**Background**

Shops, workshops and small offices on a three-phase supply need one indoor steel box that takes the supply cables, switches and protects the whole installation, and shares the power among plug-on branch breakers. The product is a three-phase main breaker load center with 30 branch spaces. The cover and branch breakers are sold separately.

**Goals**

- Supply: 208Y/120 V, four wires, 60 Hz. Carry 200 A continuously in air of 40 °C.
- One handle switches all three phases, with at most 60 N from the hand, and shows on, off and tripped.
- Trip automatically on overload and short circuit, and by hand for a test. Interrupt 25 kA.
- The handle must not stay at off while a contact is welded shut.
- Neighbouring branch rows lie on different phases.
- At least 40 neutral terminals for 14 to 4 AWG.
- With the wires off, main breaker and busbars come out from the front by undoing at most ten fasteners. The box stays on the wall.

**Constraints**

- 20,000 a year.
- The box fits between studs at 406 mm centres, 368 mm clear. Height at most 1,100 mm, depth at most 110 mm including the handle, mass at most 14 kg.
- Supply cables: 4 AWG to 300 kcmil, clamped with 28 N m, with at least 180 mm of free run above the main breaker.
- Branch breakers: 3/4 inch plug-on type, rows at 19.05 mm, on stabs 6.35 mm wide. They hook on rails 118 mm apart, whose tops stand 8 mm above the stabs. Each pushes and pulls a stab with 100 N.
- Conduit of trade sizes 1/2 to 2-1/2 enters through the box.
- The cover screws to the front edge in two columns 346 mm apart.
- Dry indoor use.

The designer's answer:

**What the brief comes down to**

Four loads set the design:

- 200 A all day, which is 1.73 × 208 V × 200 A = 72 kVA.
- 25 kA for the moment before the breaker clears it.
- 28 N m on each cable screw. On an M16 thread that is about 28,000 / (0.2 × 16) = 8.8 kN of clamping force.
- 100 N each way on a stab whenever a branch breaker is plugged on or pulled off.

**1. The main breaker sits at the top, with its own terminals**

A plug-on main feeding back through the stabs would save a mounting. But a stab 6.35 wide and 2.5 thick has 16 mm², so 200 A would load it with 12.6 A/mm². It would also use up branch spaces. I therefore bolt a separate three-pole breaker, 178 × 105 mm, above the branch rows. Its line end faces up, so the supply cables run straight in.

The line lugs stay live even with the breaker off. Holes of 14.5 mm over their screws and mouths 33 mm high would let a finger in. The holes are therefore 11 mm wide, enough for the 8 mm key, and a lip on the moulded hood over each lug leaves 23 mm of the mouth's height for the cable. The arc's gas leaves in front of the hood, so its way out stays free.

**2. Three buses on two levels**

The fifteen stabs stand in one column and repeat A, B, C. Each serves a breaker on the left and one on the right.

- All three buses in one plane fail: the stabs of A and C must cross the middle, where the spine of B would run.
- Three stacked levels work, but each further level at this spacing moves the stabs 11.5 mm forward.
- Two levels are enough. A and C are flat combs, left and right, in front. B lies behind the moulded pan, and its stabs fold up through the floor.

The spines of A and C are 35 × 2.5 mm, or 87 mm², at 2.3 A/mm². Their tightest place is the 20 mm pad just before the stud, at 4 A/mm² over a few millimetres. The neck of B is 23 wide and carries 3.5 A/mm².

The pan is flame-retardant PBT with 30% glass. Along the branch rows, a shield leaves only the stabs open.

**3. Neutral bars in steps**

Eleven terminals at a pitch of 7.8 mm, a fixing screw and a place for a bonding screw need a bar 108 mm long. Two such bars end to end on each side would nearly double the length of the pan's wings. I put them side by side instead, the inner bar 21 mm higher, so that its wires pass over the outer bar's screws. Four bars give 44 terminals.

**4. Springs close the contacts, not the hand**

If the handle moved the contacts directly, a slow hand would draw an arc at every closing. Here the handle carries two tension springs over a toggle, which then snaps straight and turns one crossbar for all three poles. The contacts part by 14 mm or more.

The toggle hangs from a cradle that a latch holds down. A trip releases the latch, the cradle flies up and the toggle folds, even if someone holds the handle.

While a contact touches, the toggle's knee stays at least 1 mm on the ON side of the handle's pivot. The springs then pull the handle away from OFF over a welded contact.

**5. The arms may fly open by themselves**

Each contact spring has a rate of about 46 N/mm and is pressed in by 1.6 mm, which gives 74 N. Through levers of 11.3 and 53 mm, that is 16 N at the contact on first touch, and about 20 N once closed.

I estimate that the contacts stay shut up to a peak of 7 kA. Repulsion grows with the square of the current, so holding them shut against the peak of a 25 kA fault, 35 kA or more, would take at least 25 times the force, some 500 N a pole. Instead, each arm turns on its own bore about the crossbar's axis and is blown open against a wall of the cover. Seven steel plates in each pole split and cool the arc.

**6. Two trip units in each pole**

The current passes a brass heater, 14 × 2.5 mm, which makes about 2 W at 200 A and warms a bimetal. A steel channel round the heater pulls an armature on a short circuit. Bimetal, armature and a red button all turn the same trip bar. A screw in each bimetal and armature sets its trip point.

**7. A thin steel box**

The box is a channel of 1.5 mm steel with two welded end walls. Its flat blank, about 570 × 1,000 mm, weighs 6.7 kg. Sheet of 2 mm would add 2.2 kg and take the product past 14 kg. Flanges 15 mm wide carry the cover's screws.

**8. One screw holds the interior**

Eight pointed feet of the pan slide under louvres in the back, and one screw locks them. Three nuts and four screws release the breaker.

**How the pieces are made**

At 20,000 a year, dies and moulds pay for themselves.

- Box and end walls: pierced and formed from coil, bent on the brake, welded, then painted, which suits dry indoor use.
- Buses, neutral tie, arms, links and frames: stamped. Conductors that are clamped are tinned or silver plated.
- Pan, rear insulator, shield and barrier: injection moulded, with 0.6° of draft.
- Breaker case, covers, handle and crossbar: BMC pressed from weighed charges. A thermoset does not melt near the arc.
- Lugs and neutral bars: sawn from aluminium extrusions, drilled, tapped and tinned.
- Latch pin and rivets: cold headed. The knee pin, headless and grooved, is turned. Cradle, latch and kickers are case-hardened against wear.

**Bought parts**

- M6 studs, nuts and conical washers for the buses
- Copper braids and mica washers
- Standard screws, dowel pins and one clip
- Clinched standoffs in the back of the box, and a threaded insert in the pan

**Order of assembly**

1. Weld the end walls into the channel, paint it and clinch in the standoffs.
2. Press the studs into the buses. Put B and the rear insulator behind the pan, A and C in front. Add screws, pins and shield.
3. Add the neutral tie with its lug and bars, then the terminal barrier.
4. Slide the interior under the louvres and drive its screw.
5. Braze each pole's conductors, then rivet on the bimetal cold, so that brazing heat cannot upset it.
6. Put line terminals, arc chutes and hoods into the case. Build arms, crossbar, toggle and frames into one unit and lower it in.
7. Fit trip bar, latch and handle. Calibrate, then close the covers.
8. Clamp the main straps in the breaker, mount it and tighten the nuts on the buses.

**Check against the brief**

- *Width between studs:* met, 362 mm in 368.
- *Height:* met, 1,000 mm of 1,100.
- *Depth:* met. The box is 95 mm deep; the handle reaches 96.5 mm in mid-travel, of 110 allowed.
- *Mass:* met by calculation, about 12 kg of 14.
- *30 spaces, phases in turn, stab and rail sizes:* met, with 15 rows of two at 19.05 mm, stabs 6.35 mm wide, and rails 118 mm apart that stand 8 mm above them.
- *Neutral terminals:* met, 44 for the 40 asked. Their holes of 6.1 mm take a 4 AWG conductor of 5.9 mm.
- *Cable run above the breaker:* met, 208 mm for at least 180.
- *Cable sizes:* met. A 300 kcmil conductor is about 16 mm thick. The breaker lugs leave 18 × 17.5 mm over the strap, and the neutral lug's bore is 17.5 mm. Their screws reach down far enough for 4 AWG.
- *28 N m on the cable screws:* the side walls of a breaker lug carry 8.8 kN on 132 mm², or 66 MPa. Threads, floor and roof are to be tested, and so is the neutral lug, whose floor is only 6 mm thick and has two M5 holes.
- *Conduit and cover holes:* met, with knockouts of 22 to 75 mm for sizes 1/2 to 2-1/2, and cover holes 346 mm apart.
- *Fasteners:* met, eight, or nine with a bonding screw, of ten allowed.
- *Hand force:* estimated at 42 N with the present springs, to be tested with the new ones.
- *One handle for three phases, and its positions:* met, but for the marks. After a trip it rests near the middle, 21° from OFF on a way of 36°. The front cover still needs its ON and OFF marks, which the model lacks.
- *Handle over a welded contact:* right by geometry, to be tested with friction.
- *200 A in air of 40 °C without tripping:* to be tested, with the trip points.
- *Hand trip:* met, by the button.
- *25 kA:* to be proved by a type test.
- *100 N on a stab:* to be tested. Pushing on the flat stabs of A and C is borne by ribs. Pulling at the middle of a flat stab gives 100 × 10.5 / 6.6 mm³ = 159 MPa; on the half farther from its bus it comes to about 250 MPa. Buses A and C, which have no bends, must therefore be stamped from hard-rolled copper with a yield strength of at least 300 MPa. So far the model names only copper ETP, without a temper.

**Weak spots**

- The toggle's springs are highly stressed, at an estimated 0.7 of their strength. With all friction counted they have only about 5% to spare for closing, so greased pivots matter. If the toggle stalls, the contacts press too lightly for 200 A and can burn, so new springs must close with more force in reserve, at no higher stress. They will use up some of the 18 N still free at the handle, and load the latch more, so the trip bar's return and the trip points must be checked with them.
- The bonding screw's head clears its neighbours by only 0.35 mm.
- Until the cover is on, live metal can be touched. With the main breaker off, only the line lugs stay live, behind their hoods. A 3/0 copper cable, as 200 A needs, leaves a gap of about 7 mm under the hood's lip. Beside a cable thinner than 1 AWG a fingertip may still get in, so such a supply must be dead before the cover comes off. A warning label that says so has yet to be added.

I have yet to put the new springs, the ON and OFF marks, the temper of buses A and C and the warning label into the model that follows, and I won't release it until they are in.

design.py (build123d, millimetres) builds the pieces and their assembly, and ends with product, the parts list, where each made piece names the folder of its shop programs. Its other words: bodies: what moves as one, the first standing still; joins: how the copies of a body hold; joints: a tree, each at 0 in the pose drawn; stops: copies that meet at the end of a range; loops: pins that close a linkage; followers: pushed along until they touch; springs: their two ends; order: each copy with the way it comes from, and how far; show: about six seconds of the product at work; stands: false if it is held, hung or bolted down; mounted: what a wall, door or bench holds; comes_out: pulls right out; slings: cloth or cord fast to two bodies; yearly: how many are made in a year; spec: the ratings, loads, sizes and flows of such a product; drives: what moves each axis; tools: tool points with their payload. Part 1 of 4:

FILE: design.py
"""Three-phase 200 A main breaker load center with 30 spaces, as sold: without cover and branch breakers.

Pieces are drawn lying on their backs: x across, y up the box, z out of its back.
Outlines are lists of (u, v) or (u, v, corner radius); those of the breaker's mechanism lie in (y, z).
"""
from math import acos, atan2, ceil, copysign, cos, degrees, dist, hypot, radians, sin, tan

from build123d import *


DRAFT, SHUT_OFF = 0.6, 3  # of all mouldings, and where the halves of a mould slide on each other
SIDES = (-1, 1)
HEADS = {2.9: (5.5, 2.4), 3: (5.6, 2.4), 4: (8, 3.1), 5: (9.5, 3.7)}  # pan heads: across, high
CLEAR = {2.9: 3.3, 3: 3.5, 4: 4.5, 5: 5.5}  # clearance holes
TAPPING_D, TAPPING_L, PILOT_D, PILOT_L, DRAFTED_PILOT_D = 2.9, 13, 2.4, 10, 2.2  # tapping screws and their holes
SHORT_TAPPING_L, LONG_TAPPING_L = 9.5, 60

# ---- Enclosure: y from its lower end, z from the inside of its back
BOX_H, BOX_W, BOX_D = 1000, 362, 95
SHEET, SHEET_R = 1.5, 1.5
FLANGE = 15
FRONT = BOX_D - SHEET
COVER_HOLE_D, COVER_HOLE_X, COVER_HOLE_YS = 4, 173, (9, 491, 991)  # for the cover's No. 10 thread-forming screws
FLANGE_DIMPLE_Y = 500
KEY_D, KEY_SLOT, KEY_REACH, KEY_X, KEY_YS = 16, 7, 11, 70, (34, 942.5)
NAIL_HOLE_D, NAIL_HOLE_AT = 4, (650, 80)
SHEARED, DIMPLE_H = 1.1, 0.8  # how far knockouts and dimples stand in
# A slug hangs on two ties and bears 50 N at its rim; a ring hangs on four, the broader the larger it is, and bears 60 N or more anywhere.
SLUG_TIE, RING_TIES = 4, {35: 4, 44: 4, 50: 4.5, 63: 5, 75: 6}
RING_TILT, SEAM = 3, 0.1
# Knockouts for conduit of trade sizes 1/2 to 2-1/2: place, the slug's diameter, then those of its rings
BACK_KNOCKOUTS = [(-130, 942.5, 28, 35, 50), (0, 942.5, 35, 44, 63), (130, 942.5, 35, 50, 63, 75),
                  (-153, 877.5, 35), (153, 877.5, 35), (-153, 125, 28, 35), (153, 103, 35),
                  (-131, 60, 35, 50, 63), (145, 47, 28, 35, 50)]
SIDE_KNOCKOUTS = [(942.5, 44, 35, 50, 63), (872, 30, 35), (50, 38, 28, 35, 50),
                  *[(578 - 37.5 * i, 30, 28) for i in range(5)], *[(390.5 - 29.3 * i, 30, 22) for i in range(10)]]
END_KNOCKOUTS = [(0, 46.5, 35, 50, 63, 75),
                 *[(s * x, z, d) for s in SIDES for x in (66, 106, 146) for z, d in ((27, 28), (66, 22))]]
DIMPLE_D = 4
DIMPLES = [(s * x, y) for s in SIDES for x, y in ((40, 54), (156.5, 455.5), (130.5, 659))]
SIGHT_HOLES = [(s * 122.5, 618) for s in SIDES]
GROUND_HOLES = [(0, 54), (-38.5, 976), *[(s * 156.5, y) for s in SIDES for y in (416, 495)]]  # M4, for ground bars
BOND_BOSSES, BOND_BOSS_D, BOND_BOSS_H = [(82, 651.5), (-48, 959)], 7.5, 1
BOX_TAP, COLLAR_H = 4, 1.5
STANDOFF_D, STANDOFF_L = 7.1, 6  # clinched into the back under breaker and interior
LOUVRE_L, LOUVRE_W, LOUVRE_H = 24, 8, 5
END_LAP, END_LAP_HALF = 16, 175
END_LIP, END_LIP_GAP = 14.5, 1
END_TAB, END_TAB_Z = 20, (6, 88)
LIP_SLOT_L, LIP_SLOT_W, LIP_SLOT_X, LIP_SLOT_Y = 30, 2.5, 103.5, 8
JIG_HOLE_D, JIG_HOLE_X, JIG_HOLE_Y = 2.5, 89, 12.5
LAP_DIMPLES = [(s * 168, 10) for s in SIDES]

# ---- Interior: y from the middle row of stabs
INTERIOR_Y = 375
PITCH, ROW_COUNT = 19.05, 15  # 3/4 inch plug-on branch breakers
ROWS = [(ROW_COUNT // 2 - i) * PITCH for i in range(ROW_COUNT)]
ROWS_A, ROWS_B, ROWS_C = ROWS[0::3], ROWS[1::3], ROWS[2::3]
DIVIDERS = [y - PITCH / 2 for y in ROWS[:-1]]

# Base pan
WALL, RIB, THIN_RIB, ROOT_R, CORNER_R = 2.5, 2, 1.2, 0.6, 1
INSULATOR_T, BUS_T, BUS_R, BUS_TOP = 2.5, 2.5, 2, 18
BUS_SEAT = BUS_TOP - BUS_T
GROOVE_H, GROOVE_RIB_XS, AIR_INLET_W = 1.5, (-31, -15.5, 0, 15.5, 31), 44  # air rises behind bus B
B_SEAT = INSULATOR_T + GROOVE_H
PAN_UNDER = B_SEAT + BUS_T
PAN_FLOOR = PAN_UNDER + WALL
PAN_HALF, PAN_END, EAR_Y, WING_Y, WING_TOP = 74.5, -146, 123, 143, 265
WING_LEFT, WING_RIGHT = -119, 110
PAN_FOOT_END = [(25, PAN_END, 1), (25, -152), (66, -152), (66, PAN_END, 1), (PAN_HALF, PAN_END), (PAN_HALF, EAR_Y, 1), (WING_RIGHT, EAR_Y, 8)]
PAN_OUTLINE = [*[(s * x, *rest) for s in SIDES for x, *rest in PAN_FOOT_END[::s]], (WING_RIGHT, WING_TOP), (72, WING_TOP),
               (72, 258, 1), (54, 258, 5), (54, 236, 1), (-54, 236, 1), (-54, 258, 5), (-84, 258, 1), (-84, WING_TOP), (WING_LEFT, WING_TOP),
               (WING_LEFT, WING_Y), (-WING_RIGHT, WING_Y, 1)]
FEET = [(102, 77.5), (102, -37.5), (102, -114.5), (137.5, 227.5)]  # tips, on the right
SPARE_FEET = [(102, -152.5), (102, -228.5)]  # louvres for longer interiors
FOOT_POINT, FOOT_NECK, FOOT_WAIST, FOOT_BACK, FOOT_L, FOOT_BOSS_D, FOOT_HOLE_D = 11, 9.5, 15, 13.5, 29, 9, 4
FOOT_WINDOW_D, FOOT_WINDOW_X = 6, 22.5  # from the tip
EARS, EAR_D = [(s * 101, 132) for s in SIDES], 14
TOE_W, TOE_REACH, TOE_T, LOUVRE_GAP, SLIDE = 10, 3, 1.7, 0.3, 4.5
RAIL_X, RAIL_T, RAIL_TOP = 59, 3.6, 26  # the branch breaker's clip grips this rail
EDGE_X, EDGE_TOP, WEB_TOP = 71, 16, 13
CELL_HALF, CELL_L, LADDER_HALF, LADDER_END = 14.5, 17, 17, 143.5  # a walled cell for each stab
SPRUE_AT, SPRUE_D = (47, 76), 4  # the pan's sprue is drilled out

# Buses, and what holds and covers them
STAB_W, STAB_TIP, STAB_ROOT, STAB_NECK = 6.35, 11.5, 11, 10.5  # 1/4 inch stab for the plug-on jaw
STAB_RIB_L = 18  # a rib bears each flat stab when a breaker is pressed on
SPINE_X, SPINE_END, PAD_X, PAD_END = (20, 55), -139.5, (33, 53), 170
B_HALF, B_ENDS, B_NECK, B_RISER_Y = 35, (-131, 135), 23, 147.25
B_STAB_HALF, B_WING_W, B_SLIT, B_WINDOW_X, B_RELIEF = 10, 13, 1, 27.5, 2.5
B_SHOULDER = 10.5  # from here up, where the jaw grips, the wings are as wide as every stab
BUS_RIB_XS = (24, 36)
# A screw at the root of each flat stab bears the pull of unplugging, and 400 N of the 2 kN that 25 kA put on the bus.
BUS_SCREWS, BUS_BOSS_D = [(s * sum(BUS_RIB_XS) / 2, y) for s, rows in zip(SIDES, (ROWS_A, ROWS_C)) for y in rows], 7
INSULATOR_MARGIN, TONGUE_MARGIN, PILLAR_D = 9, 5.5, 14  # of the rear insulator round bus B
STUD_X, STUD_Y, STUD_D, STUD_L = 43, 159, 6, 16
STUD_XS, CONICAL_WASHER = (-STUD_X, 0, STUD_X), (14, 6.4, 1.5)  # DIN 6796, pressed flat
PIN_X, PIN_D, PIN_HEAD_D, PIN_HEAD_T = 48.5, 4, 8, 1.5
PIN_GRIP, PIN_NOSE, PIN_BARB, PIN_SLOT, PIN_ROOT = 7.5, 2.5, 0.5, 1.4, 0.5
PIN_NECK_D, PIN_NECK_L, PIN_HOLE_D, PIN_END_PLAY = 4.9, 1.2, 5.2, 0.3
SHIELD_PINS = [(-PIN_X, ROWS_B[1]), (PIN_X, ROWS_B[3])]
BUS_PINS = [(s * PIN_X, y) for s in SIDES for y in (ROWS_B[0], ROWS_B[4])]
PIN_BOSS_D, PIN_BOSS_BORE, PIN_BOSS_TOP, LEDGE_R = 8.5, 6, 15, 0.5
SHIELD_HALF, SHIELD_TOP, SHIELD_T, SHIELD_END_T = 56.5, 22, 2, 1.5
SHIELD_RIB_X, SHIELD_RIB_H = 36.5, 2
WINDOW_W, WINDOW_L, PIN_POCKET = 27, 15, (11.5, 15)

# Between the buses and the main breaker
WELL_X, WELL_Y, WELL_D, WELL_BORE, WELL_SEAT, WELL_TOP = 25.5, 153.5, 14, 9, 24, 28
WELLS = [(s * WELL_X, WELL_Y) for s in SIDES]
WELL_CORE, SKID_X, INSERT_D, INSERT_L = 9, 6.4, 5, 3
CAPTIVE_L, CAPTIVE_THREAD_L, CAPTIVE_SHANK_D = 25, 8, 2.8  # DIN 7964
FIN_X, FIN_START, FIN_END, FIN_TOP = 21.5, 157.5, 216, 30
GUARD_X, GUARD_YS = 67, (148, 254)  # walls between the phases and the neutrals
BARRIER_X, BARRIER_HALF, BARRIER_RIM, BARRIER_YS = 57, 57.3, 1, (176, 235)
BARRIER_SCREWS = [(s * BARRIER_X, y) for s in SIDES for y in (182.5, 218.5)]
BARRIER_BOSS_D, BARRIER_BOSS_H, BARRIER_RIB_L = 6, 14, 104
ROD_D, ROD_R, ROD_SLANT, ROD_NECK, STRAP_L = 10, 20, 12, 5, 113
PADDLE_W, PADDLE_T, PADDLE_L, PADDLE_BLEND, PADDLE_END, PADDLE_HOLE = 19.6, 4, 29, 12, 8, 6.4  # lug hole for a stud M6
ROD_Z = BUS_TOP + PADDLE_T / 2

# Neutral: two stepped bars a side on one tie
TIE_Y, TIE_W, TIE_MID_W, TIE_END_W, TIE_T, TIE_R = 200.5, 24, 15, 9.5, 3, 2.4  # each narrow end feeds one bar only
LOW_SEAT, HIGH_SEAT = PAN_FLOOR + TIE_T, 33  # wires for the upper bars pass over the lower bars' screws
TIE_RISERS, TIE_ENDS, TIE_STEPS = (-102, -61.5, 64.5, 88), (-116, 107.5), (-97.5, 70, 83.5)
BAR_W, BAR_H, BAR_PITCH, BAR_ENDS, WIRE_HOLE_D, WIRE_HOLE_Z = 9, 12.5, 7.8, (-53.4, 55), 6.1, 4.5  # 14 to 4 AWG
BAR_PLACES, BAR_TAP = range(-6, 7), 4  # place 0 takes the fixing screw
BAR_SCREW_L, BAR_WASHER = 16, (7, 4.3, 0.5)  # the four threads in the tie bear more than the screw does
BAR_PLAY, BAR_FORK_W, BAR_KEY_L, SUMP_D, SUMP_BORE, SUMP_H = 0.3, 12, 1.5, 9, 5.5, 2
BARS = [(-110.5, LOW_SEAT), (-94.5, HIGH_SEAT), (101.5, LOW_SEAT)]
# The installer's bonding screw, ISO 7045 M5 x 25, tightens in the bar's thread, passes the pan and forms its own thread in the box
BAR_EMPTY, BOND_TAP, BOND_PILOT_D = -1, 5, 4.5
FIX_ROOM, BOND_ROOM = 8.6, 9.6  # along the bar, for the heads of the fixing screw and the bonding screw
BOND_AT = (BARS[2][0], TIE_Y - (FIX_ROOM + BOND_ROOM) / 2)
ODD_BAR_X, ODD_BAR_SHIFT, ODD_BAR_EMPTY = 79, 2.5, -2
END_FENCES, FENCE_YS, FENCE_TOP = [(WING_LEFT + 1, -86.5), (73.5, WING_RIGHT - 1)], (WING_Y + 2.3, WING_TOP - 2.3), 38
WIRE_SCREW_D, WIRE_SCREW_L, WIRE_HEAD_D, WIRE_HEAD_H, BACKED_OUT = 6, 11.5, 7.2, 2.5, 5
WIRE_POINT_D, WIRE_POINT_L = 4, 2.5
WIRE_HEAD_R, WIRE_SLOT, WIRE_SOCKET = 0.8, (1.2, 1.3), (2.9, 2.3)  # across, deep; for a No. 2 square bit
N_LUG_X, N_LUG_L, N_LUG_H, N_LUG_FLOOR, N_LUG_BORE = -77.5, 29, 33, 6, 17.5  # 4 AWG to 300 kcmil
N_SCREW_Y, N_SCREW_TIP, N_LUG_FLOOR_R = 1.5, 10.1, 2
N_KEY_YS, N_KEY_H, N_KEY_PLAY, N_BUTTRESS_Y = (14, 17.6), 4.5, 0.3, 28  # walls of the pan take the lug's 28 N m
N_LUG_FIX, N_LUG_TAP, TIE_SCREW_L, TIE_WASHER, TIE_RIB_XS = 6, 5, 10, (11, 5.3, 1.2), (-86.5, -68.5, 71)
LUG_SCREW_D, LUG_SCREW_PITCH, LUG_SCREW_L, LUG_SOCKET, LUG_SCREW_EDGE = 16, 1.5, 24, (8, 12), 1.2

# ---- Main breaker, outside: y from its middle, the line end up
BREAKER_Y, BREAKER_L, BREAKER_W, POLE = 701, 178, 105, 35
POLES = (-POLE, 0, POLE)
CASE_TOP, SHOULDER, FACE, NOSE = 45, 68, 76, 82
CORNER_STEP = (1.5, 5)
FACE_HALF, NOSE_HALF, NOSE_YS = 51.5, 13, (-43.5, 41.5)
LUG_Y, ACCESS_D = 71, 11  # the lug screws' key passes, a finger doesn't
MOUNTS, MOUNT_SEAT = [(s * POLE / 2, e * 63.5) for s in SIDES for e in SIDES], 64
MOUNT_SCREW_L, MOUNT_THREAD_L = 65, 25
FACE_SCREWS, FACE_SEAT = [(s * x, 46.5) for s in SIDES for x in (POLE / 2, 48)], 72.5
BUTTON_AT, BUTTON_D, BUTTON_STEM, BUTTON_COLLAR = (-9.5, -39.5), 4, 3, 5.2
BUTTON_TRAVEL, BUTTON_IDLE = 2.5, 0.5  # it stands proud by its travel, and clear of the trip bar

# ---- Main breaker, inside: all of it
CASE_SCREWS, CASE_SEAT = [(s * POLE / 2, 30) for s in SIDES], 50
BACK_SCREWS, BACK_SEAT = [(s * POLE / 2, -47.5) for s in SIDES], 12  # from behind, through case and cover into the front cover
FACE_BOSS_D, FACE_BOSS_END, BACK_SPIGOT_D = 6.4, 62.3, 6.4
CASE_FLOOR, ROOF, CHAMBER_HALF, CHAMBER_END = 4, 65, 12.5, -57.3
STOP_WALLS, SKIRT_NOTCH_Z = (5.5, 5, 5.5), 59.5  # the middle arm's stop wall clears the kickers, and the handle's skirt passes over it
BAY_HALF, BAY_YS = 18.2, (-36, 20)  # the centre pole widens for the mechanism
LAP_X, LAP_YS, LAP_W, LAP_H = 20.4, ((-13, 19), (35, 55)), 1.7, 3  # laps lengthen the way from pole to pole across the joint
SPIGOT_D, SPIGOT_H = 7.5, 4  # spigots locate the cover, and lengthen the way from the lugs to the earthed mounting screws
CORE_W, CORE_YS = 19, ((24, 40), (43, 57))  # pockets in the back even out the floor
BACK_SHEET, BACK_SHEET_HOLE = (98, 168, 0.8), 12

# Terminals, fixed contacts and arc chutes
LUG_W, LUG_H, LUG_FLOOR, LUG_WINDOW, LUG_WINDOW_R = 24, 44, 7.5, (18, 20.5), 4  # 4 AWG to 300 kcmil, tightened with 28 N m
LUG_BACK, LUG_MOUTH, LUG_PLAY = -10, 12, 0.3  # its ends, outward from its screw
LUG_SEAT, LUG_FIX_SEAT, LINE_SCREW_TIP, LUG_ROOF = 4.5, 2.9, 29, 62
LUG_FIX_X = 4  # the tip of the screw that holds lug and strap lies beside the conductor
TERMINAL_SCREW_L, TERMINAL_HEAD, TERMINAL_SOCKET = 12, (5.7, 1.65), (2, 1)
BAR_T, BAR_R, STRAP_W, TONGUE_W, STRAP_TAP = 3, 2.4, 20, 17.6, 3
STRAP_SEAT = LUG_SEAT + LUG_FLOOR
STRAP_TOP = STRAP_SEAT + BAR_T
TONGUE_ROOT, TONGUE_PILOT = 0.5 - LUG_BACK - LUG_Y, (0, -LUG_Y - 5.5)
CONTACT_Y, CONTACT_L, CONTACT_T, FIXED_CONTACT_W = 30, 10, 2, 8
RUNNER_Y, RUNNER_W, RUNNER_L = 35.5, 14, 16
CHUTE_YS, CHUTE_HALF, CHUTE_GAP, CHUTE_CHEEK, CHUTE_BACK, CHUTE_TOP = (24, 55.7), 12.3, 9, 2.1, 3, 54
VENT_W, VENT_H, CHUTE_ROOF_Y = 14, 2.5, 40
EXHAUST_Y, EXHAUST_W, EXHAUST_D = 50, 18, 27.2  # 70 mm2 or more from the chute to the line end
HOOD_T, HOOD_WALL, HOOD_PLAY, CHIMNEY_DS = 1.5, 2.2, 0.2, (19.8, 16.8)
HOOD_LIP_END = 35  # just over the thickest cable
PLATE_ZS, PLATE_T, PLATE_W, PLATE_L = [20 + 5 * i for i in range(7)], 1.5, 21, 26
PLATE_GROOVE = (1.7, 21.3, 26.2)  # high and wide at its end, and deep; ribs of case and cover keep the plates in
PLATE_OUTLINE = [(s * x, *rest) for s in SIDES for x, *rest in [(4, -10, 3), (7, -PLATE_L, 1), (PLATE_W / 2, -PLATE_L, 1), (PLATE_W / 2, 0, 1)][::s]]

# Crossbar and contact arms
STEEL, STEEL_R, STEEL_COLLAR_H, PIVOT_D, SMALL_PIVOT_D, FRAME_RIVET_D = 1.5, 1, 1.3, 4, 3, 5  # the mechanism's strip and pins
PLAY, REAMED_PLAY, TIGHT = 0.15, 0.03, 0.99  # in punched and in reamed eyes; the seat of a pressed pin is 1% under
PLATED_PLAY, HARDENED_PLAY = 0.07, 0.1  # in eyes that are plated or hardened after reaming; all pivots and latch faces are greased
CROSSBAR_AT, CROSSBAR_D, CRANK, OPEN = (-23, 23), 14, 20.5, 17  # the contacts touch when the crank is level, and part by 15.5
CROSSBAR_PLAY, CROSSBAR_COLLAR, CRANK_HALF, CRANK_PIN_L, CHEEK_R, LINK_ROOM_Z = 0.2, (17, 3), 12.6, 10, 5, -4.5
CARRIER_HALF, CARRIER_ZS, BRIDGE_YS, SLOT_PLAY = 7.2, (-17.2, 10), (-8, 5), 0.2
ARM_T, ARM_TOP, ARM_UNDER, ARM_TAIL, ARM_TIP = 5, 5, -7, -10, 59
ARM_BACK, ARM_BORE, PIVOT_ROD_L = ((24.5, ARM_TOP), (ARM_TIP, 4)), 4.1, 94  # the rod floats between the case's walls
HEEL_AT, HEEL_R, HEEL_RELIEF = (-6.5, -11.3), 2, (3, 1.2)  # the relief passes the spring's cap
ARM_OUTLINE = [(ARM_TAIL, ARM_TOP), (ARM_TAIL, ARM_UNDER, 3), (HEEL_AT[0] - 0.8 * HEEL_R, HEEL_AT[1] - HEEL_R, HEEL_R - 0.1),
               (HEEL_AT[0] + HEEL_R, HEEL_AT[1] - HEEL_R, HEEL_R), (HEEL_AT[0] + HEEL_R, ARM_UNDER + HEEL_RELIEF[1], 1),
               (HEEL_RELIEF[0], ARM_UNDER), (41, ARM_UNDER, 4), (46, -4, 3), (ARM_TIP, -4, 1), (*ARM_BACK[1], 2.5), ARM_BACK[0]]
SPRING_Z, SPRING_BORE, SEAT_WALL, CAP_HEAD, CAP_PILOT = -12, 9.3, 5.5, (9.4, 1.5), (5, 4)
# The toggle overtravels by 2.2 at the contacts, of which play in the pivots takes 0.7.
# Each contact presses with 16 N at first touch and 20 to 22 N when closed, and stays shut to 7 kA peak, far above the magnetic trip.
# Beyond that it is blown open over the whole gap, onto its stop, while the toggle still holds: the crossbar then bears only the spring,
# 65 N at the contact, which twists its necks with 6.5 MPa.
CONTACT_SPRING = {"wire": 1.8, "outer": 9, "active_coils": 6, "free_length": 22.6, "fitted_length": 21, "ends": "closed"}
SPRING_YS = [HEEL_AT[0] + HEEL_R + CAP_HEAD[1] + length for length in (0, CONTACT_SPRING["fitted_length"])]

# Handle, toggle and frames
# While the contacts touch, the knee lies on the ON side of the handle's pivot: over a welded contact the handle springs back from OFF.
HANDLE_AT, THROW, RESET = (-12.5, 33.5), 18, 2.5  # degrees to each side, and past OFF
SNAP_ON, SNAP_OFF = 32.5, 4  # degrees from OFF at which the springs snap the toggle over
YOKE_T, YOKE_BEND_R, YOKE_R, YOKE_W, YOKE_X, YOKE_FORK = 2, 3, 37, 14, 14.7, -4.5
HANDLE_SCREW_Y, HOOK_HOLE_D, HOOK_HOLE_Y = 1.8, 2.2, 3.5
YOKE_PIVOT_D, YOKE_RIVET_HEAD, FLARE = 4.5, (7, 1.2), 0.6
YOKE_OPENING, SKIRT_OPENING, LOOP_ROOM = 42, 72, (26, FACE + 0.5)  # along y, in cover and front cover
SKIRT_RS, SKIRT_ANGLE, SKIRT_HALF, SKIRT_PLAY = (45.5, 47.5), 47.5, 6.7, 0.3
SLOT_W, SKIRT_OPENING_W = 2 * (SKIRT_HALF + SKIRT_PLAY), 2 * SKIRT_HALF + 0.8
GRIP_W, GRIP_ROOT, GRIP_TIP, SADDLE_FOOT = 12.5, (4.5, 46.5), (4, 61.5), 35
CRADLE_AT, CRADLE_T, CRADLE_SWING, CRADLE_HUB, CRADLE_HEEL = (4, 51), 2, 15, 5, 7
RAMP_ANGLE, RAMP_ENDS, NOSE_UNDER = 165, (-17, 3), 10  # the yoke's edge resets the cradle on this ramp
LAND_YS, NOTCH_RELIEF, FLANK_ANGLE = (2.5, 3.1), (1.2, 0.5), 20  # the land lies this far along the latch's roof from its pin
TOGGLE_AT, UPPER_LINK, LOWER_LINK, LINK_W, LOWER_LINK_W, PAST_CENTRE = (-12.4, 51), 13, 17.5, 8, 7.2, 0.5
UPPER_LINK_X, LOWER_LINK_X, SPRING_X, STOP_PIN_REACH, STOP_PIN_L, STOP_PIN_LOBE = 1.85, 3.45, 8.3, 10, 6, 3.7
# The kickers stand 0.4 over the upper links' spurs at ON. As the cradle rises they break the knee, and fold the toggle all the way.
KICKER_AT, KICKER_R, KICKER_T, KICKER_X, KICKER_TOP = (-5.5, 58.1), 2, 2, 2.1, 12.5
SPUR_REACH, SPUR_EDGES = 10.3, (-2, 1)  # across the link, and along it from its rivet
KNEE_PIN_L, KNEE_GROOVE_D, KNEE_GROOVE_W, SPUN_HEAD = 24, 3.4, 2, (4.5, 0.8)
LATCH_PIN_L, LATCH_PIN_HEAD = 31, (5, 1.2)
CLIP_D, CLIP_T, CLIP_GROOVE_D, CLIP_GROOVE_W = 6, 0.6, 2.3, 0.7  # E-clip DIN 6799
HOOK_REACHES = (-2.6, 4.2)  # of the middle of the springs' wire: round the knee pin, and over the yoke
FRAME_X, FRAME_SEAT, FRAME_FOOT, FRAME_TOE, FRAME_FIX_SEAT, FRAME_TOP = 13, 9, (1.5, 19.5), 1, 3.8, 60.5
FRAME_FIX_X, FRAME_FIX_YS, FRAME_TAP, FRAME_SCREW_L = 8, (6, 15.5), 3, 8
KEEPER_REACH, KEEPER_GAP = 16, 1.5  # a rivet of the frames keeps the middle arm only while the cover is off
FRAME_OUTLINE = [(FRAME_FOOT[1], 14), (17.5, FRAME_TOP, 3), (-34.7, FRAME_TOP, 3), (-34.7, 46, 3), (-26.5, 35, 5),
                 (FRAME_FOOT[0], 15.5, 2), (FRAME_FOOT[0], 14)]

# Latch and trip bar
# The cradle presses 185 N on the latch's roof, 2.8 beside its pin and 4.2 above it: it cams the latch aside at any friction under 0.35.
# The latch's long tails bring that down to 22 N on the latch plate, in line with the trip bar's axis, where it rubs with 37 to 56 N mm.
# The reset spring turns the bar back with 71 N mm, so a bar that was nudged regains its whole bite; 110 to 130 N mm let the tails go.
LATCH_AT, LATCH_TILT, LATCH_OVER = (-31, 53), 10, 3  # its roof lies square to the land's path; at reset it goes past its place
LATCH_T, LATCH_R, LATCH_HALF, LATCH_ROOF, LATCH_YS, LATCH_HUB, LATCH_NIB_Y = 1.2, 0.8, 4.6, 4.2, (-10, 3.5), 3.5, -7.7
TOOTH_YS, BITE, LATCH_SHOULDER = (5.3, 10), 0.6, (1.7, 0.4)  # from the trip bar; the shoulder stops the plate, and so sets the bite
CRADLE_SPACER, LATCH_SPACER = (7, 5.2, FRAME_X - KICKER_X - KICKER_T / 2 - 0.1), (4.8, 3.2, FRAME_X - LATCH_HALF - 0.2)  # across, bore, long
TRIP_AT, TRIP_D, TRIP_NECK_D, TRIP_SWING, FINGER_XS, FINGER_T, FINGER_L = (-38, 36), 6, 4.6, 6.5, (5.3, 10.3), 3, 19.5
LATCH_PLATE_T, LATCH_PLATE_TOP, LATCH_PLATE_XS, LATCH_PLATE_YS = 1.2, 0.3, (1.8, 5.3, 8), (-2.2, 4.4, 13)  # a fork that passes the cradle
TRIP_LEDGE, TRIP_RAMP_X, TRIP_RAMP_L = (19, 4.3, 2.2), -7.5, 4  # the ledge: wide, deep, high
ANCHOR_D, ANCHORS = 2, [(-3.5, 1), (3.5, 1)]  # holes in the latch plate, which the moulding fills
RESET_SEAT_W, RESET_SEAT_YS, RESET_GUIDE = 6, (-3.4, 1.6), (2.4, 1.3, 3.2)  # the guide's root, tip and height
RESET_SPRING = {"wire": 0.7, "outer": 4.6, "active_coils": 11, "free_length": 18, "fitted_length": 13, "ends": "closed"}

# Thermal and magnetic trip units
RISER_Y, HEATER_Y, HEATER_T, HEATER_W, HEATER_ZS = -55.5, -51, 2.5, 14, (4.5, 48)
HEATER_EAR, EAR_RIB_X = (12, 11), 8.4  # its ears stand behind ribs of the case, against the force of a short circuit
LOAD_STRAP_PATH = [(-LUG_Y - LUG_MOUTH, STRAP_SEAT + BAR_T / 2), (RISER_Y, STRAP_SEAT + BAR_T / 2), (RISER_Y, 37),
                   (HEATER_Y - BAR_T / 2, 42.2), (HEATER_Y - BAR_T / 2, HEATER_ZS[1])]
BIMETAL_Y, BIMETAL_W, BIMETAL_T, BIMETAL_ZS, BIMETAL_ROOT, BIMETAL_SWING = HEATER_Y + HEATER_T, 14, 0.8, (17, 57), 23.3, 5.5
JOGGLE, JOGGLE_L = 0.5, 2  # the bimetal's blade stands clear of the heater, so its free length begins at the joggle
BLADE_FACE = BIMETAL_Y + JOGGLE + BIMETAL_T
STAY_Z, STAY_HOLE_D, STAY_HEAD, STAY_WASHER = 20.5, 4.8, (7.5, 1.2), (9, 4.1, 0.8)  # the stay touches neither load strap nor magnet
STAY_TONGUE, PEG_X, PEG_D, PEG_HOLE_D, PEG_H = (6, 13), 4.25, 2, 2.1, 0.7  # a peg on the heater keeps the bimetal from turning
BRAID_W, BRAID_T, BRAID_R, BRAID_LOW, BRAID_END = 16, 3, 4.5, 6.1, 16.5
MAGNET_T, MAGNET_R, MAGNET_HALF, MAGNET_ZS = 2.5, 1.5, 10.5, (17.5, 35.5)
ARMATURE_AT, ARMATURE_T, ARMATURE_SWING, ARMATURE_L, ARMATURE_EAR_ZS = (-44, 42), 2, 11, 24.5, (-1, 3)
ARMATURE_TAIL, ARMATURE_PILOT_D, ARMATURE_PILOT_Z, NOTCH_PLAY = (-2.9, 15), 2, -5.5, 0.25
ARMATURE_GAP = (7.3, -1)  # the corner of the gap into which the hot bimetal leans
SUPPORT_HALF, SUPPORT_EAR_ZS, SUPPORT_Y, SUPPORT_TAIL = 14, (25, 35), RISER_Y - (BAR_T + STEEL) / 2, (5.5, 17.5)
SUPPORT_R, SUPPORT_LEG_X, SUPPORT_LEG_ZS, SUPPORT_HORN_Y, SUPPORT_PILOT_D = 1.5, 10.8, (38, 44.6), -40.5, 3
CAL_X, CAL_Z, CAL_D, THERMAL_GAP, MAGNETIC_REACH = 6.5, 53, 3, 1, 4.9  # the calibration screws; a key reaches them over the load lugs
THERMAL_SCREW_L, MAGNETIC_SCREW_L, CAL_SOCKET, CAL_EDGE, CAL_COLLAR_H = 8, 6, (1.5, 1.5), 0.35, 1
BIAS_Z, BIAS_PIT, NIB_D, NIB_H, BIAS_NIB_H = 28, (5.4, 1.2), 2.4, 0.6, 0.45
BIAS_SPRING = {"wire": 0.35, "outer": 4.2, "active_coils": 4, "free_length": 9.5, "fitted_length": 5.7, "ends": "closed"}


def turned(point, angle, about=(0, 0)):
    """A point given from a pivot, turned by an angle, and counted from the pivot's origin."""
    c, s = cos(radians(angle)), sin(radians(angle))
    return (about[0] + point[0] * c - point[1] * s, about[1] + point[0] * s + point[1] * c)


def less(point, origin):
    return (point[0] - origin[0], point[1] - origin[1])


def heading(start, end):
    return degrees(atan2(end[1] - start[1], end[0] - start[0]))


def link_angle(pivot, length, other_pivot, other_length):
    """How a link stands on its pivot, where it meets another."""
    span = dist(pivot, other_pivot)
    return heading(pivot, other_pivot) - degrees(acos((length**2 + span**2 - other_length**2) / (2 * length * span)))


def upper_angle(top):
    """How the upper links hang from their rivet while the contacts are open."""
    return link_angle(top, UPPER_LINK, CRANK_AT, LOWER_LINK)


def on_latch(point):
    return turned(point, -LATCH_TILT, LATCH_AT)


def yoke_edge(handle):
    """The edge that resets the cradle, from the cradle's pivot; handle is the angle from OFF."""
    return less(turned((-YOKE_W / 2, YOKE_R), THROW - handle, HANDLE_AT), CRADLE_AT)


def pressed_cradle(handle):
    """How far the cradle stands up while the yoke's edge lies on its ramp."""
    edge, offset = yoke_edge(handle), turned(yoke_edge(0), 90 - RAMP_ANGLE)[0]
    return round(RAMP_ANGLE - 90 - heading((0, 0), edge) + degrees(acos(offset / hypot(*edge))), 2)


# The mechanism at ON, its toggle just past straight
CLOSED_CRANK = link_angle(CROSSBAR_AT, CRANK, TOGGLE_AT, UPPER_LINK + LOWER_LINK)
CLOSED_UPPER = heading(TOGGLE_AT, turned((CRANK, 0), CLOSED_CRANK, CROSSBAR_AT)) + PAST_CENTRE
STOP_PIN_AT = turned((STOP_PIN_REACH, (LINK_W + SMALL_PIVOT_D) / 2), CLOSED_UPPER, TOGGLE_AT)

# The mechanism as it stands at OFF, latched
CRANK_AT = turned((CRANK, 0), OPEN, CROSSBAR_AT)
UPPER_ANGLE = upper_angle(TOGGLE_AT)
KNEE_AT = turned((UPPER_LINK, 0), UPPER_ANGLE, TOGGLE_AT)
TOGGLE_SWING, CROSSBAR_SWING = CLOSED_UPPER - UPPER_ANGLE, OPEN - CLOSED_CRANK
CRADLE_STOP_AT = turned((CRADLE_HUB + FRAME_RIVET_D / 2, CRADLE_HEEL), -CRADLE_SWING, CRADLE_AT)
HOOK_AT = turned((0, YOKE_R), THROW, HANDLE_AT)
FINGER_FACE = FINGER_L * tan(radians(DRAFT)) - TRIP_D / 2  # at the fingers' tips, from the trip bar
BUTTON_Z = TRIP_AT[1] + FINGER_L + BUTTON_AT[1] - TRIP_AT[0] - FINGER_FACE + BUTTON_STEM / 2 / sin(radians(45)) + BUTTON_IDLE
YOKE_EDGE = yoke_edge(0)
CRADLE_OVER = -pressed_cradle(-RESET)
LAND = [less(on_latch((y, LATCH_ROOF)), CRADLE_AT) for y in LAND_YS[::-1]]
NOTCH = [less(on_latch((y, LATCH_ROOF - NOTCH_RELIEF[1])), CRADLE_AT) for y in (LATCH_YS[1] + NOTCH_RELIEF[0], LAND_YS[1] + NOTCH_RELIEF[1])]
LATCH_SWING = ceil(degrees(acos(LAND_YS[0] / hypot(LATCH_YS[1], LATCH_ROOF)) - atan2(LATCH_ROOF, LATCH_YS[1])))
# Under the land a flank, curved about the cradle's pivot, keeps the tripped latch swung until the cradle is pressed down again
FLANK_L = hypot(*LAND[1]) * tan(radians(FLANK_ANGLE / 2))
FLANK_CORNER, LOBE = turned((0, -FLANK_L), -LATCH_TILT, LAND[1]), less(STOP_PIN_AT, CRADLE_AT)
CRADLE_OUTLINE = [(CRADLE_HUB, -CRADLE_HUB, CRADLE_HUB), (CRADLE_HUB, 10, 2),
                  *[(*turned((reach, 0), RAMP_ANGLE, YOKE_EDGE), r) for reach, r in zip(RAMP_ENDS, (5, 1))],
                  (-35.5, NOSE_UNDER, 1), (NOTCH[0][0] + 0.8, NOSE_UNDER, 1), (*NOTCH[0], 0.5), NOTCH[1], *LAND, (*FLANK_CORNER, 30),
                  (*turned((0, -FLANK_L - 2), FLANK_ANGLE - LATCH_TILT, FLANK_CORNER), 2),
                  (LOBE[0] - STOP_PIN_LOBE, LOBE[1] + 1.5, 1), *[(LOBE[0] + s * STOP_PIN_LOBE, LOBE[1] - STOP_PIN_LOBE, STOP_PIN_LOBE) for s in SIDES]]
RESET_SPRING_ENDS = [on_latch((LATCH_NIB_Y, LATCH_ROOF - length)) for length in (RESET_SPRING["fitted_length"], 0)]
SPRING_ANGLE = heading(KNEE_AT, HOOK_AT)
SPRING_ENDS = [turned((reach, 0), SPRING_ANGLE, point) for reach, point in zip(HOOK_REACHES, (KNEE_AT, HOOK_AT))]
# Music wire; its lengths are taken over the middle of the wire, so it is 32.2 long inside its hooks when free.
# Each pulls with 25 N when tripped, 96 N at ON and 170 N as the toggle snaps over, which bends its loops with 1380 MPa, 0.7 of its strength.
# The toggle lets go so late that the pair closes it with 1.37 times what the contact springs take, and 1.05 times that and all friction,
# even if the hand stops there. It holds the handle at ON with 10 N, and the hand needs 42 N.
MAIN_SPRING = {"wire": 1.8, "outer": 9, "active_coils": 10.5, "free_length": 34, "ends": "hooks", "fitted_length": round(dist(*SPRING_ENDS), 1)}

UP = (Align.CENTER, Align.CENTER, Align.MIN)
DOWN = (Align.CENTER, Align.CENTER, Align.MAX)
CUT = Mode.SUBTRACT
ALONG_Y = Plane(origin=(0, 0, 0), x_dir=(0, 0, 1), z_dir=(0, 1, 0))  # sketches in (z, x), for what is moulded along y


# ---- Sketches and features that many pieces share

def outline(points):
    """A face inside corner points, rounded where a point has a radius."""
    corners = [p[:2] for p in points]
    if sum(a[0] * b[1] - a[1] * b[0] for a, b in zip(corners, corners[1:] + corners[:1])) < 0:
        corners.reverse()
    with BuildSketch() as sketch:
        Polygon(*corners, align=None)
        for u, v, radius in (p for p in points if len(p) == 3):
            fillet(sketch.vertices().sort_by_distance((u, v, 0))[0], radius)
    return sketch.sketch


def rectangle(us, vs):
    return outline([(us[0], vs[0]), (us[1], vs[0]), (us[1], vs[1]), (us[0], vs[1])])


def rounded(width, length):
    return outline([(s * width / 2, e * length / 2, CORNER_R) for s in SIDES for e in SIDES[::s]])


def bent(path, thickness, radius):
    """The section of a strip whose middle follows a path, bent to one inside radius."""
    ways = [heading(a, b) for a, b in zip(path, path[1:])]
    edges = {-1: [], 1: []}
    for point, before, after in zip(path, ways[:1] + ways, ways + ways[-1:]):
        bend = (after - before + 180) % 360 - 180
        for side, edge in edges.items():
            corner = turned((0, side * thickness / 2 / cos(radians(bend / 2))), before + bend / 2, point)
            edge.append((*corner, radius + thickness * (side * bend < 0)) if bend else corner)
    return outline(edges[-1] + edges[1][::-1])


def around(middle, width):
    return (middle - width / 2, middle + width / 2)


def prism(sketch, plane, ends, mode=Mode.ADD, taper=0):
    """Extrudes a sketch from one offset of a plane to another."""
    way = 1 if ends[1] > ends[0] else -1
    face = (plane.offset(ends[0]) * sketch).face()
    extrude(face if way > 0 else -face, abs(ends[1] - ends[0]), dir=plane.z_dir * way, taper=taper, mode=mode)


def pad(xs, ys, zs, plane=Plane.XY, mode=Mode.ADD, draft=DRAFT):
    """A drafted block, at full size on its root, the first of zs."""
    width, length, height = (abs(b - a) for a, b in (xs, ys, zs))
    lean = height * tan(radians(draft))
    with Locations(plane.location * Pos(sum(xs) / 2, sum(ys) / 2, sum(zs) / 2) * Rot(90 if zs[1] > zs[0] else -90, 0, 0)):
        Wedge(width, height, length, lean, lean, width - lean, length - lean, mode=mode)


def pocket(xs, ys, zs, plane=Plane.XY):
    """A drafted pocket, at the given size on its floor, the first of zs."""
    pad(xs, ys, zs, plane, CUT, -DRAFT)


def bosses(places, d, zs, mode=Mode.ADD, draft=DRAFT):
    """Drafted round bosses, d across on their roots, the first of zs."""
    height = abs(zs[1] - zs[0])
    radii = (d / 2, d / 2 - height * tan(radians(draft)))
    with Locations(*[(x, y, min(zs)) for x, y in places]):
        if draft:
            Cone(*(radii if zs[1] > zs[0] else radii[::-1]), height, align=UP, mode=mode)
        else:
            Cylinder(d / 2, height, align=UP, mode=mode)


def cored(places, d, zs):
    """Drafted round holes, d across on their floors, the first of zs."""
    bosses(places, d, zs, CUT, -DRAFT)


def holes(places, d, zs):
    bosses(places, d, zs, CUT, 0)


def rounds(plane, places, d, ends, mode=CUT):
    """Round holes, or with Mode.ADD pins, square to a plane."""
    with Locations(*[plane.location * Pos(u, v, min(ends)) for u, v in places]):
        Cylinder(d / 2, abs(ends[1] - ends[0]), align=UP, mode=mode)


def round_roots(z, way=1, radius=ROOT_R):
    """Blends the ribs, walls and bosses that stand on a floor at z into it; with way -1, those that hang from it."""
    floors = faces().filter_by(lambda face: abs(face.center().Z - z) < 0.01 and way * face.normal_at().Z > 0.99)
    walls = set(faces().filter_by(lambda face: way * (face.center().Z - z) > 0.1).edges())
    fillet([edge for edge in floors.edges() if edge in walls], radius)


def is_upright(edge):
    return abs(edge.tangent_at().Z) > 0.99


def round_corners(radius=CORNER_R):
    """Blends the upright inside corners in which ribs and walls meet."""
    upright = edges().filter_by(GeomType.LINE).filter_by(is_upright)
    curved = set(faces().filter_by(GeomType.PLANE, reverse=True).edges())
    fillet([edge for edge in upright if edge not in curved and edge.is_interior], radius)


def half_shear(plane, discs, thickness=SHEET, height=DIMPLE_H):
    """Pushes discs (u, v, d) part way out of the sheet face that lies in a plane."""
    faces = [plane * Pos(u, v) * Face(Wire.make_circle(d / 2)) for u, v, d in discs]
    extrude(faces, height, dir=plane.z_dir)
    extrude([Pos(-plane.z_dir * thickness) * face for face in faces], height, dir=plane.z_dir, mode=CUT)


def ring_seams(sizes):
    """Diameter, number of ties and their width for each seam of a concentric knockout, from the largest on."""
    return [*[(d, 4, RING_TIES[d]) for d in sizes[:0:-1]], (sizes[0], 2, SLUG_TIE)]


def sheared_ring(d, count, tie, bore):
    """Flat along its ties. Between them its rim is tipped in by less than the sheet's thickness, so that the seam stays shut."""
    width = (d + tie) * sin(radians(45)) + 8 * SEAM if bore else tie + 2 * SEAM
    with BuildPart() as ring:
        for z, mode in ((-SHEET, Mode.ADD), (0, CUT)):
            pad(around(0, width if bore else 2 * d), around(0, width), (z, SHEET), Plane.XY.rotated((0, 0, 45 if bore else 0)), mode, RING_TILT - 90)
        with BuildSketch():
            Circle(d / 2 - SEAM)
            with PolarLocations(d / 2 - SEAM, count):
                Rectangle(6 * SEAM, tie)
            if bore:
                Circle(bore / 2, mode=CUT)
        extrude(amount=SHEET, both=True, mode=Mode.INTERSECT)
    return ring.part


def knockouts(plane, rows):
    half_shear(plane, [row for row in rows if len(row) == 3], height=SHEARED)
    for u, v, *sizes in (row for row in rows if len(row) > 3):
        rounds(plane, [(u, v)], sizes[-1], (-SHEET, 0))
        add([plane * Pos(u, v) * sheared_ring(*seam, bore) for seam, bore in zip(ring_seams(sizes), [*sizes[-2::-1], 0])])


def toe_place(side, tip):
    """The middle of a foot's lower slanted edge; y points out under the louvre."""
    return Pos(side * (tip[0] - FOOT_POINT / 2), tip[1] - FOOT_POINT / 2) * Rot(0, 0, -135 * side)


# ---- Enclosure

BOX_SECTION = [(s * x, z) for s in SIDES for x, z in
               [((BOX_W - SHEET) / 2, -SHEET / 2), ((BOX_W - SHEET) / 2, FRONT - SHEET / 2), (BOX_W / 2 - FLANGE, FRONT - SHEET / 2)][::s]]
LOUVRES = [Pos(0, INTERIOR_Y) * toe_place(s, tip) * Pos(0, LOUVRE_GAP + LOUVRE_W / 2) for s in SIDES for tip in FEET + SPARE_FEET]
BOND_IN_BOX = (BOND_AT[0], INTERIOR_Y + BOND_AT[1])
STANDOFFS = [(WELL_X, INTERIOR_Y + WELL_Y), *[(x, BREAKER_Y + y) for x, y in MOUNTS]]


def make_box():
    with BuildPart() as hood:
        with Locations(Plane.XZ):
            Wedge(LOUVRE_L, LOUVRE_H, LOUVRE_W, LOUVRE_H, LOUVRE_W, LOUVRE_L - LOUVRE_H, LOUVRE_W,
                  align=(Align.CENTER, Align.MIN, Align.CENTER))
    with BuildPart() as box:
        prism(bent(BOX_SECTION, SHEET, SHEET_R), Plane.XZ, (0, -BOX_H))
        with BuildSketch():  # keyholes: the box hangs either way up
            for end, y in zip(SIDES, KEY_YS):
                with Locations((-KEY_X, y), (KEY_X, y)):
                    Circle(KEY_D / 2)
                    with Locations((0, end * KEY_REACH / 2)):
                        SlotCenterToCenter(KEY_REACH, KEY_SLOT, rotation=90)
        extrude(amount=-SHEET, mode=CUT)
        knockouts(Plane.XY, BACK_KNOCKOUTS)
        half_shear(Plane.XY, [(x, y, DIMPLE_D) for x, y in DIMPLES])
        for s in SIDES:
            inside = Plane(origin=(s * (BOX_W / 2 - SHEET), 0, 0), x_dir=(0, -s, 0), z_dir=(-s, 0, 0))
            knockouts(inside, [(-s * y, *rest) for y, *rest in SIDE_KNOCKOUTS])
        rounds(Plane.YZ, [NAIL_HOLE_AT], NAIL_HOLE_D, around(0, BOX_W))
        holes([(s * COVER_HOLE_X, y) for s in SIDES for y in COVER_HOLE_YS], COVER_HOLE_D, (FRONT - SHEET, FRONT))
        half_shear(Plane.YX.offset(SHEET - FRONT), [(FLANGE_DIMPLE_Y, s * COVER_HOLE_X, DIMPLE_D) for s in SIDES])
        for z, mode in ((0, Mode.ADD), (-SHEET, CUT)):  # louvres over the interior's toes, and the bonding bosses
            with Locations(*[Pos(0, 0, z) * place for place in LOUVRES]):
                add(hood.part, mode=mode)
            bosses(BOND_BOSSES, BOND_BOSS_D + 2 * BOND_BOSS_H, (z, z + BOND_BOSS_H), mode, 45)
        holes(SIGHT_HOLES, JIG_HOLE_D, (-SHEET, 0))
        holes(STANDOFFS, STANDOFF_D, (-SHEET, 0))
        for places, d in ((GROUND_HOLES, BOX_TAP), ([BOND_IN_BOX], BOND_PILOT_D)):  # drawn collars
            bosses(places, d + SHEET, (0, COLLAR_H), draft=0)
            holes(places, d, (-SHEET, COLLAR_H))
        holes(BOND_BOSSES, BOX_TAP, (-SHEET, COLLAR_H))
    return box.part


def make_end_wall():
    inside, mid, zone = BOX_W / 2 - SHEET, SHEET / 2, SHEET + SHEET_R
    with BuildPart() as wall:
        prism(rectangle(around(0, 2 * (inside - zone)), (0, SHEET)), Plane.XY, (zone, FRONT - zone))
        tabs = [(mid - inside, END_TAB), (mid - inside, mid), (inside - mid, mid), (inside - mid, END_TAB)]
        prism(bent(tabs, SHEET, SHEET_R), Plane.XY, END_TAB_Z)
        prism(bent([(END_LAP, mid), (mid, mid), (mid, FRONT / 2)], SHEET, SHEET_R), Plane.YZ, around(0, 2 * END_LAP_HALF))
        lip = [(mid, FRONT / 2), (mid, FRONT - mid), (END_LIP, FRONT - mid)]
        prism(bent(lip, SHEET, SHEET_R), Plane.YZ, around(0, BOX_W - 2 * (FLANGE + END_LIP_GAP)))
        with BuildSketch(Plane.XY.offset(FRONT)):
            with Locations(*[(s * LIP_SLOT_X, LIP_SLOT_Y) for s in SIDES]):
                SlotOverall(LIP_SLOT_L, LIP_SLOT_W)
        extrude(amount=-SHEET, mode=CUT)
        holes([(s * JIG_HOLE_X, JIG_HOLE_Y) for s in SIDES], JIG_HOLE_D, (0, SHEET))
        half_shear(Plane.XY.offset(SHEET), [(x, y, DIMPLE_D) for x, y in LAP_DIMPLES])
        knockouts(ALONG_Y.offset(SHEET), [(z, x, *ds) for x, z, *ds in END_KNOCKOUTS])
    return wall.part

# ---- Interior

def foot(side, tip):
    """One of the pan's eight pointed feet: a ribbed tray with a toe that slides under a louvre."""
    x, y = tip
    if y > WING_Y:
        shape = [(-FOOT_L, -FOOT_POINT), (-FOOT_POINT, -FOOT_POINT), (0, 0), (0, FOOT_BACK, FOOT_POINT), (-FOOT_L, FOOT_BACK)]
    else:
        lower = [(-FOOT_L, -FOOT_NECK), (-FOOT_WAIST, -FOOT_NECK, 2), (-FOOT_POINT, -FOOT_POINT)]
        shape = [*lower, (0, 0), *[(u, -v, *r) for u, v, *r in lower[::-1]]]
    plan = outline([(side * (x + u), y + v, *r) for u, v, *r in shape])
    with BuildPart() as tray:
        prism(plan, Plane.XY, (0, PAN_FLOOR), taper=DRAFT)
        prism(inset(plan, RIB), Plane.XY, (PAN_FLOOR, WALL), CUT, DRAFT)
        bosses([(side * (x - FOOT_POINT), y)], FOOT_BOSS_D, (WALL, PAN_FLOOR))
        cored([(side * (x - FOOT_POINT), y)], FOOT_HOLE_D, (WALL, PAN_FLOOR))
        round_roots(WALL)
        if y < WING_Y:
            cored([(side * (x - FOOT_WINDOW_X), y)], FOOT_WINDOW_D, (0, WALL))
        pad(around(0, TOE_W), (-1, TOE_REACH), (0, TOE_T), Plane(toe_place(side, tip)))
    return tray.part


def inset(sketch, amount):
    with BuildSketch() as inner:
        add(sketch)
        offset(amount=-amount, kind=Kind.INTERSECTION)
    return inner.sketch


def stab_cells():
    """A walled cell for each stab: A and C enter over the side walls, B through the floor."""
    with BuildPart() as cells:
        pad(around(0, 2 * LADDER_HALF), around(0, 2 * LADDER_END), (PAN_FLOOR, BUS_TOP))
        with Locations(*[(0, y) for y in ROWS]):
            pocket(around(0, 2 * CELL_HALF), around(0, CELL_L), (PAN_FLOOR, BUS_TOP))
        round_corners()
        with Locations(*[(0, y) for y in ROWS_A + ROWS_C]):
            pad(around(0, STAB_RIB_L), around(0, RIB), (PAN_FLOOR, BUS_SEAT))
        with Locations(*[(-CELL_HALF, y) for y in ROWS_A], *[(CELL_HALF, y) for y in ROWS_C]):
            pocket(around(0, 3 * WALL), around(0, STAB_ROOT + 0.6), (BUS_SEAT, BUS_TOP))
    return cells.part


def bus_channel():
    """The right side's ribs under its bus, and its rail, braced to the edge wall."""
    length = around(0, 2 * LADDER_END)
    with BuildPart() as channel:
        for x, end in zip(BUS_RIB_XS, (B_ENDS[1], PAD_END)):
            pad(around(x, RIB), (RIB - LADDER_END, end), (PAN_FLOOR, BUS_SEAT))
        pad(around(PAD_X[1] - RIB, RIB), (B_ENDS[1], PAD_END), (PAN_FLOOR, BUS_SEAT))
        pad((LADDER_HALF - 1, EDGE_X), around(WALL - LADDER_END, RIB), (PAN_FLOOR, BUS_TOP))
        pad(around(RAIL_X, RAIL_T), length, (PAN_FLOOR, RAIL_TOP))
        pad(around(EDGE_X, WALL), length, (PAN_FLOOR, EDGE_TOP))
        with Locations(*[(0, y) for y in DIVIDERS]):
            pad((RAIL_X, EDGE_X), around(0, RIB), (PAN_FLOOR, WEB_TOP))
        round_corners()
        fillet(channel.edges().group_by(Axis.Z)[-1].filter_by(Axis.Y), 1.4)  # lead-in for the branch breakers' clips
    return channel.part


def neutral_carriers():
    """Two ribs under each bar, between end fences, and three under the tie's steps. A fork round each bar's end keeps it from turning,
    and two buttressed walls do so for the lug."""
    bars, end = [*BARS, (ODD_BAR_X, HIGH_SEAT)], TIE_Y + BAR_ENDS[1] + BAR_PLAY
    with BuildPart() as carriers:
        for xs in END_FENCES:
            for y in FENCE_YS:
                pad(xs, around(y, 3), (PAN_FLOOR, FENCE_TOP))
        for x, seat in bars:
            with Locations(*[(x + s * (BAR_W - RIB) / 2, 0) for s in SIDES]):
                for ys in ((FENCE_YS[0], TIE_Y - TIE_W / 2 - ROOT_R), (TIE_Y + TIE_W / 2 + ROOT_R, FENCE_YS[1])):
                    pad(around(0, RIB), ys, (PAN_FLOOR, seat))
            pad(around(x, BAR_FORK_W), (end - BAR_KEY_L, end + RIB), (PAN_FLOOR, min(seat + BAR_H, FENCE_TOP)))
        for x, s in zip(TIE_RIB_XS, SIDES):
            pad(around(x, RIB), around(TIE_Y, 2 * N_BUTTRESS_Y), (PAN_FLOOR, HIGH_SEAT + N_KEY_H))
            pad(TIE_RIB_XS[:2], [TIE_Y + s * y for y in N_KEY_YS], (PAN_FLOOR, HIGH_SEAT + N_KEY_H))
        round_corners(0.8)
        pocket(around(N_LUG_X, LUG_W - RIB), around(TIE_Y, N_LUG_L + N_KEY_PLAY), (HIGH_SEAT - TIE_T, FENCE_TOP))
        for x, seat in bars:
            pocket(around(x, BAR_W + BAR_PLAY), (end - BAR_PITCH, end), (seat, FENCE_TOP))
        pad(around(TIE_RIB_XS[2], RIB), around(TIE_Y, TIE_W), (PAN_FLOOR, HIGH_SEAT - TIE_T))
    return carriers.part


def stud_barriers():
    """Walls beside the studs, and two wells that keep the interior's screw away from the phases."""
    with BuildPart() as barriers:
        for x, start in ((FIN_X, FIN_START), (BARRIER_X, GUARD_YS[0])):
            with Locations((-x, 0), (x, 0)):
                pad(around(0, WALL), (start, BARRIER_YS[0] - 0.3), (PAN_FLOOR, WELL_TOP))
        for x, start in ((-BARRIER_X, BARRIER_YS[1] + 0.3), (GUARD_X, FIN_END)):
            pad(around(x, WALL), (start, GUARD_YS[1]), (PAN_FLOOR, WELL_TOP))
        bosses(WELLS, WELL_D, (PAN_FLOOR, WELL_TOP))
        cored(WELLS, WELL_BORE, (WELL_SEAT, WELL_TOP))
        holes(WELLS, INSERT_D, (WELL_SEAT - INSERT_L, WELL_SEAT))
    return barriers.part


def air_inlet(mode):
    """Through the lower end of the pan's skirt."""
    pad(around(0, AIR_INLET_W), (PAN_END - 1, PAN_END + 2 * WALL), (0, PAN_UNDER), mode=mode, draft=SHUT_OFF)
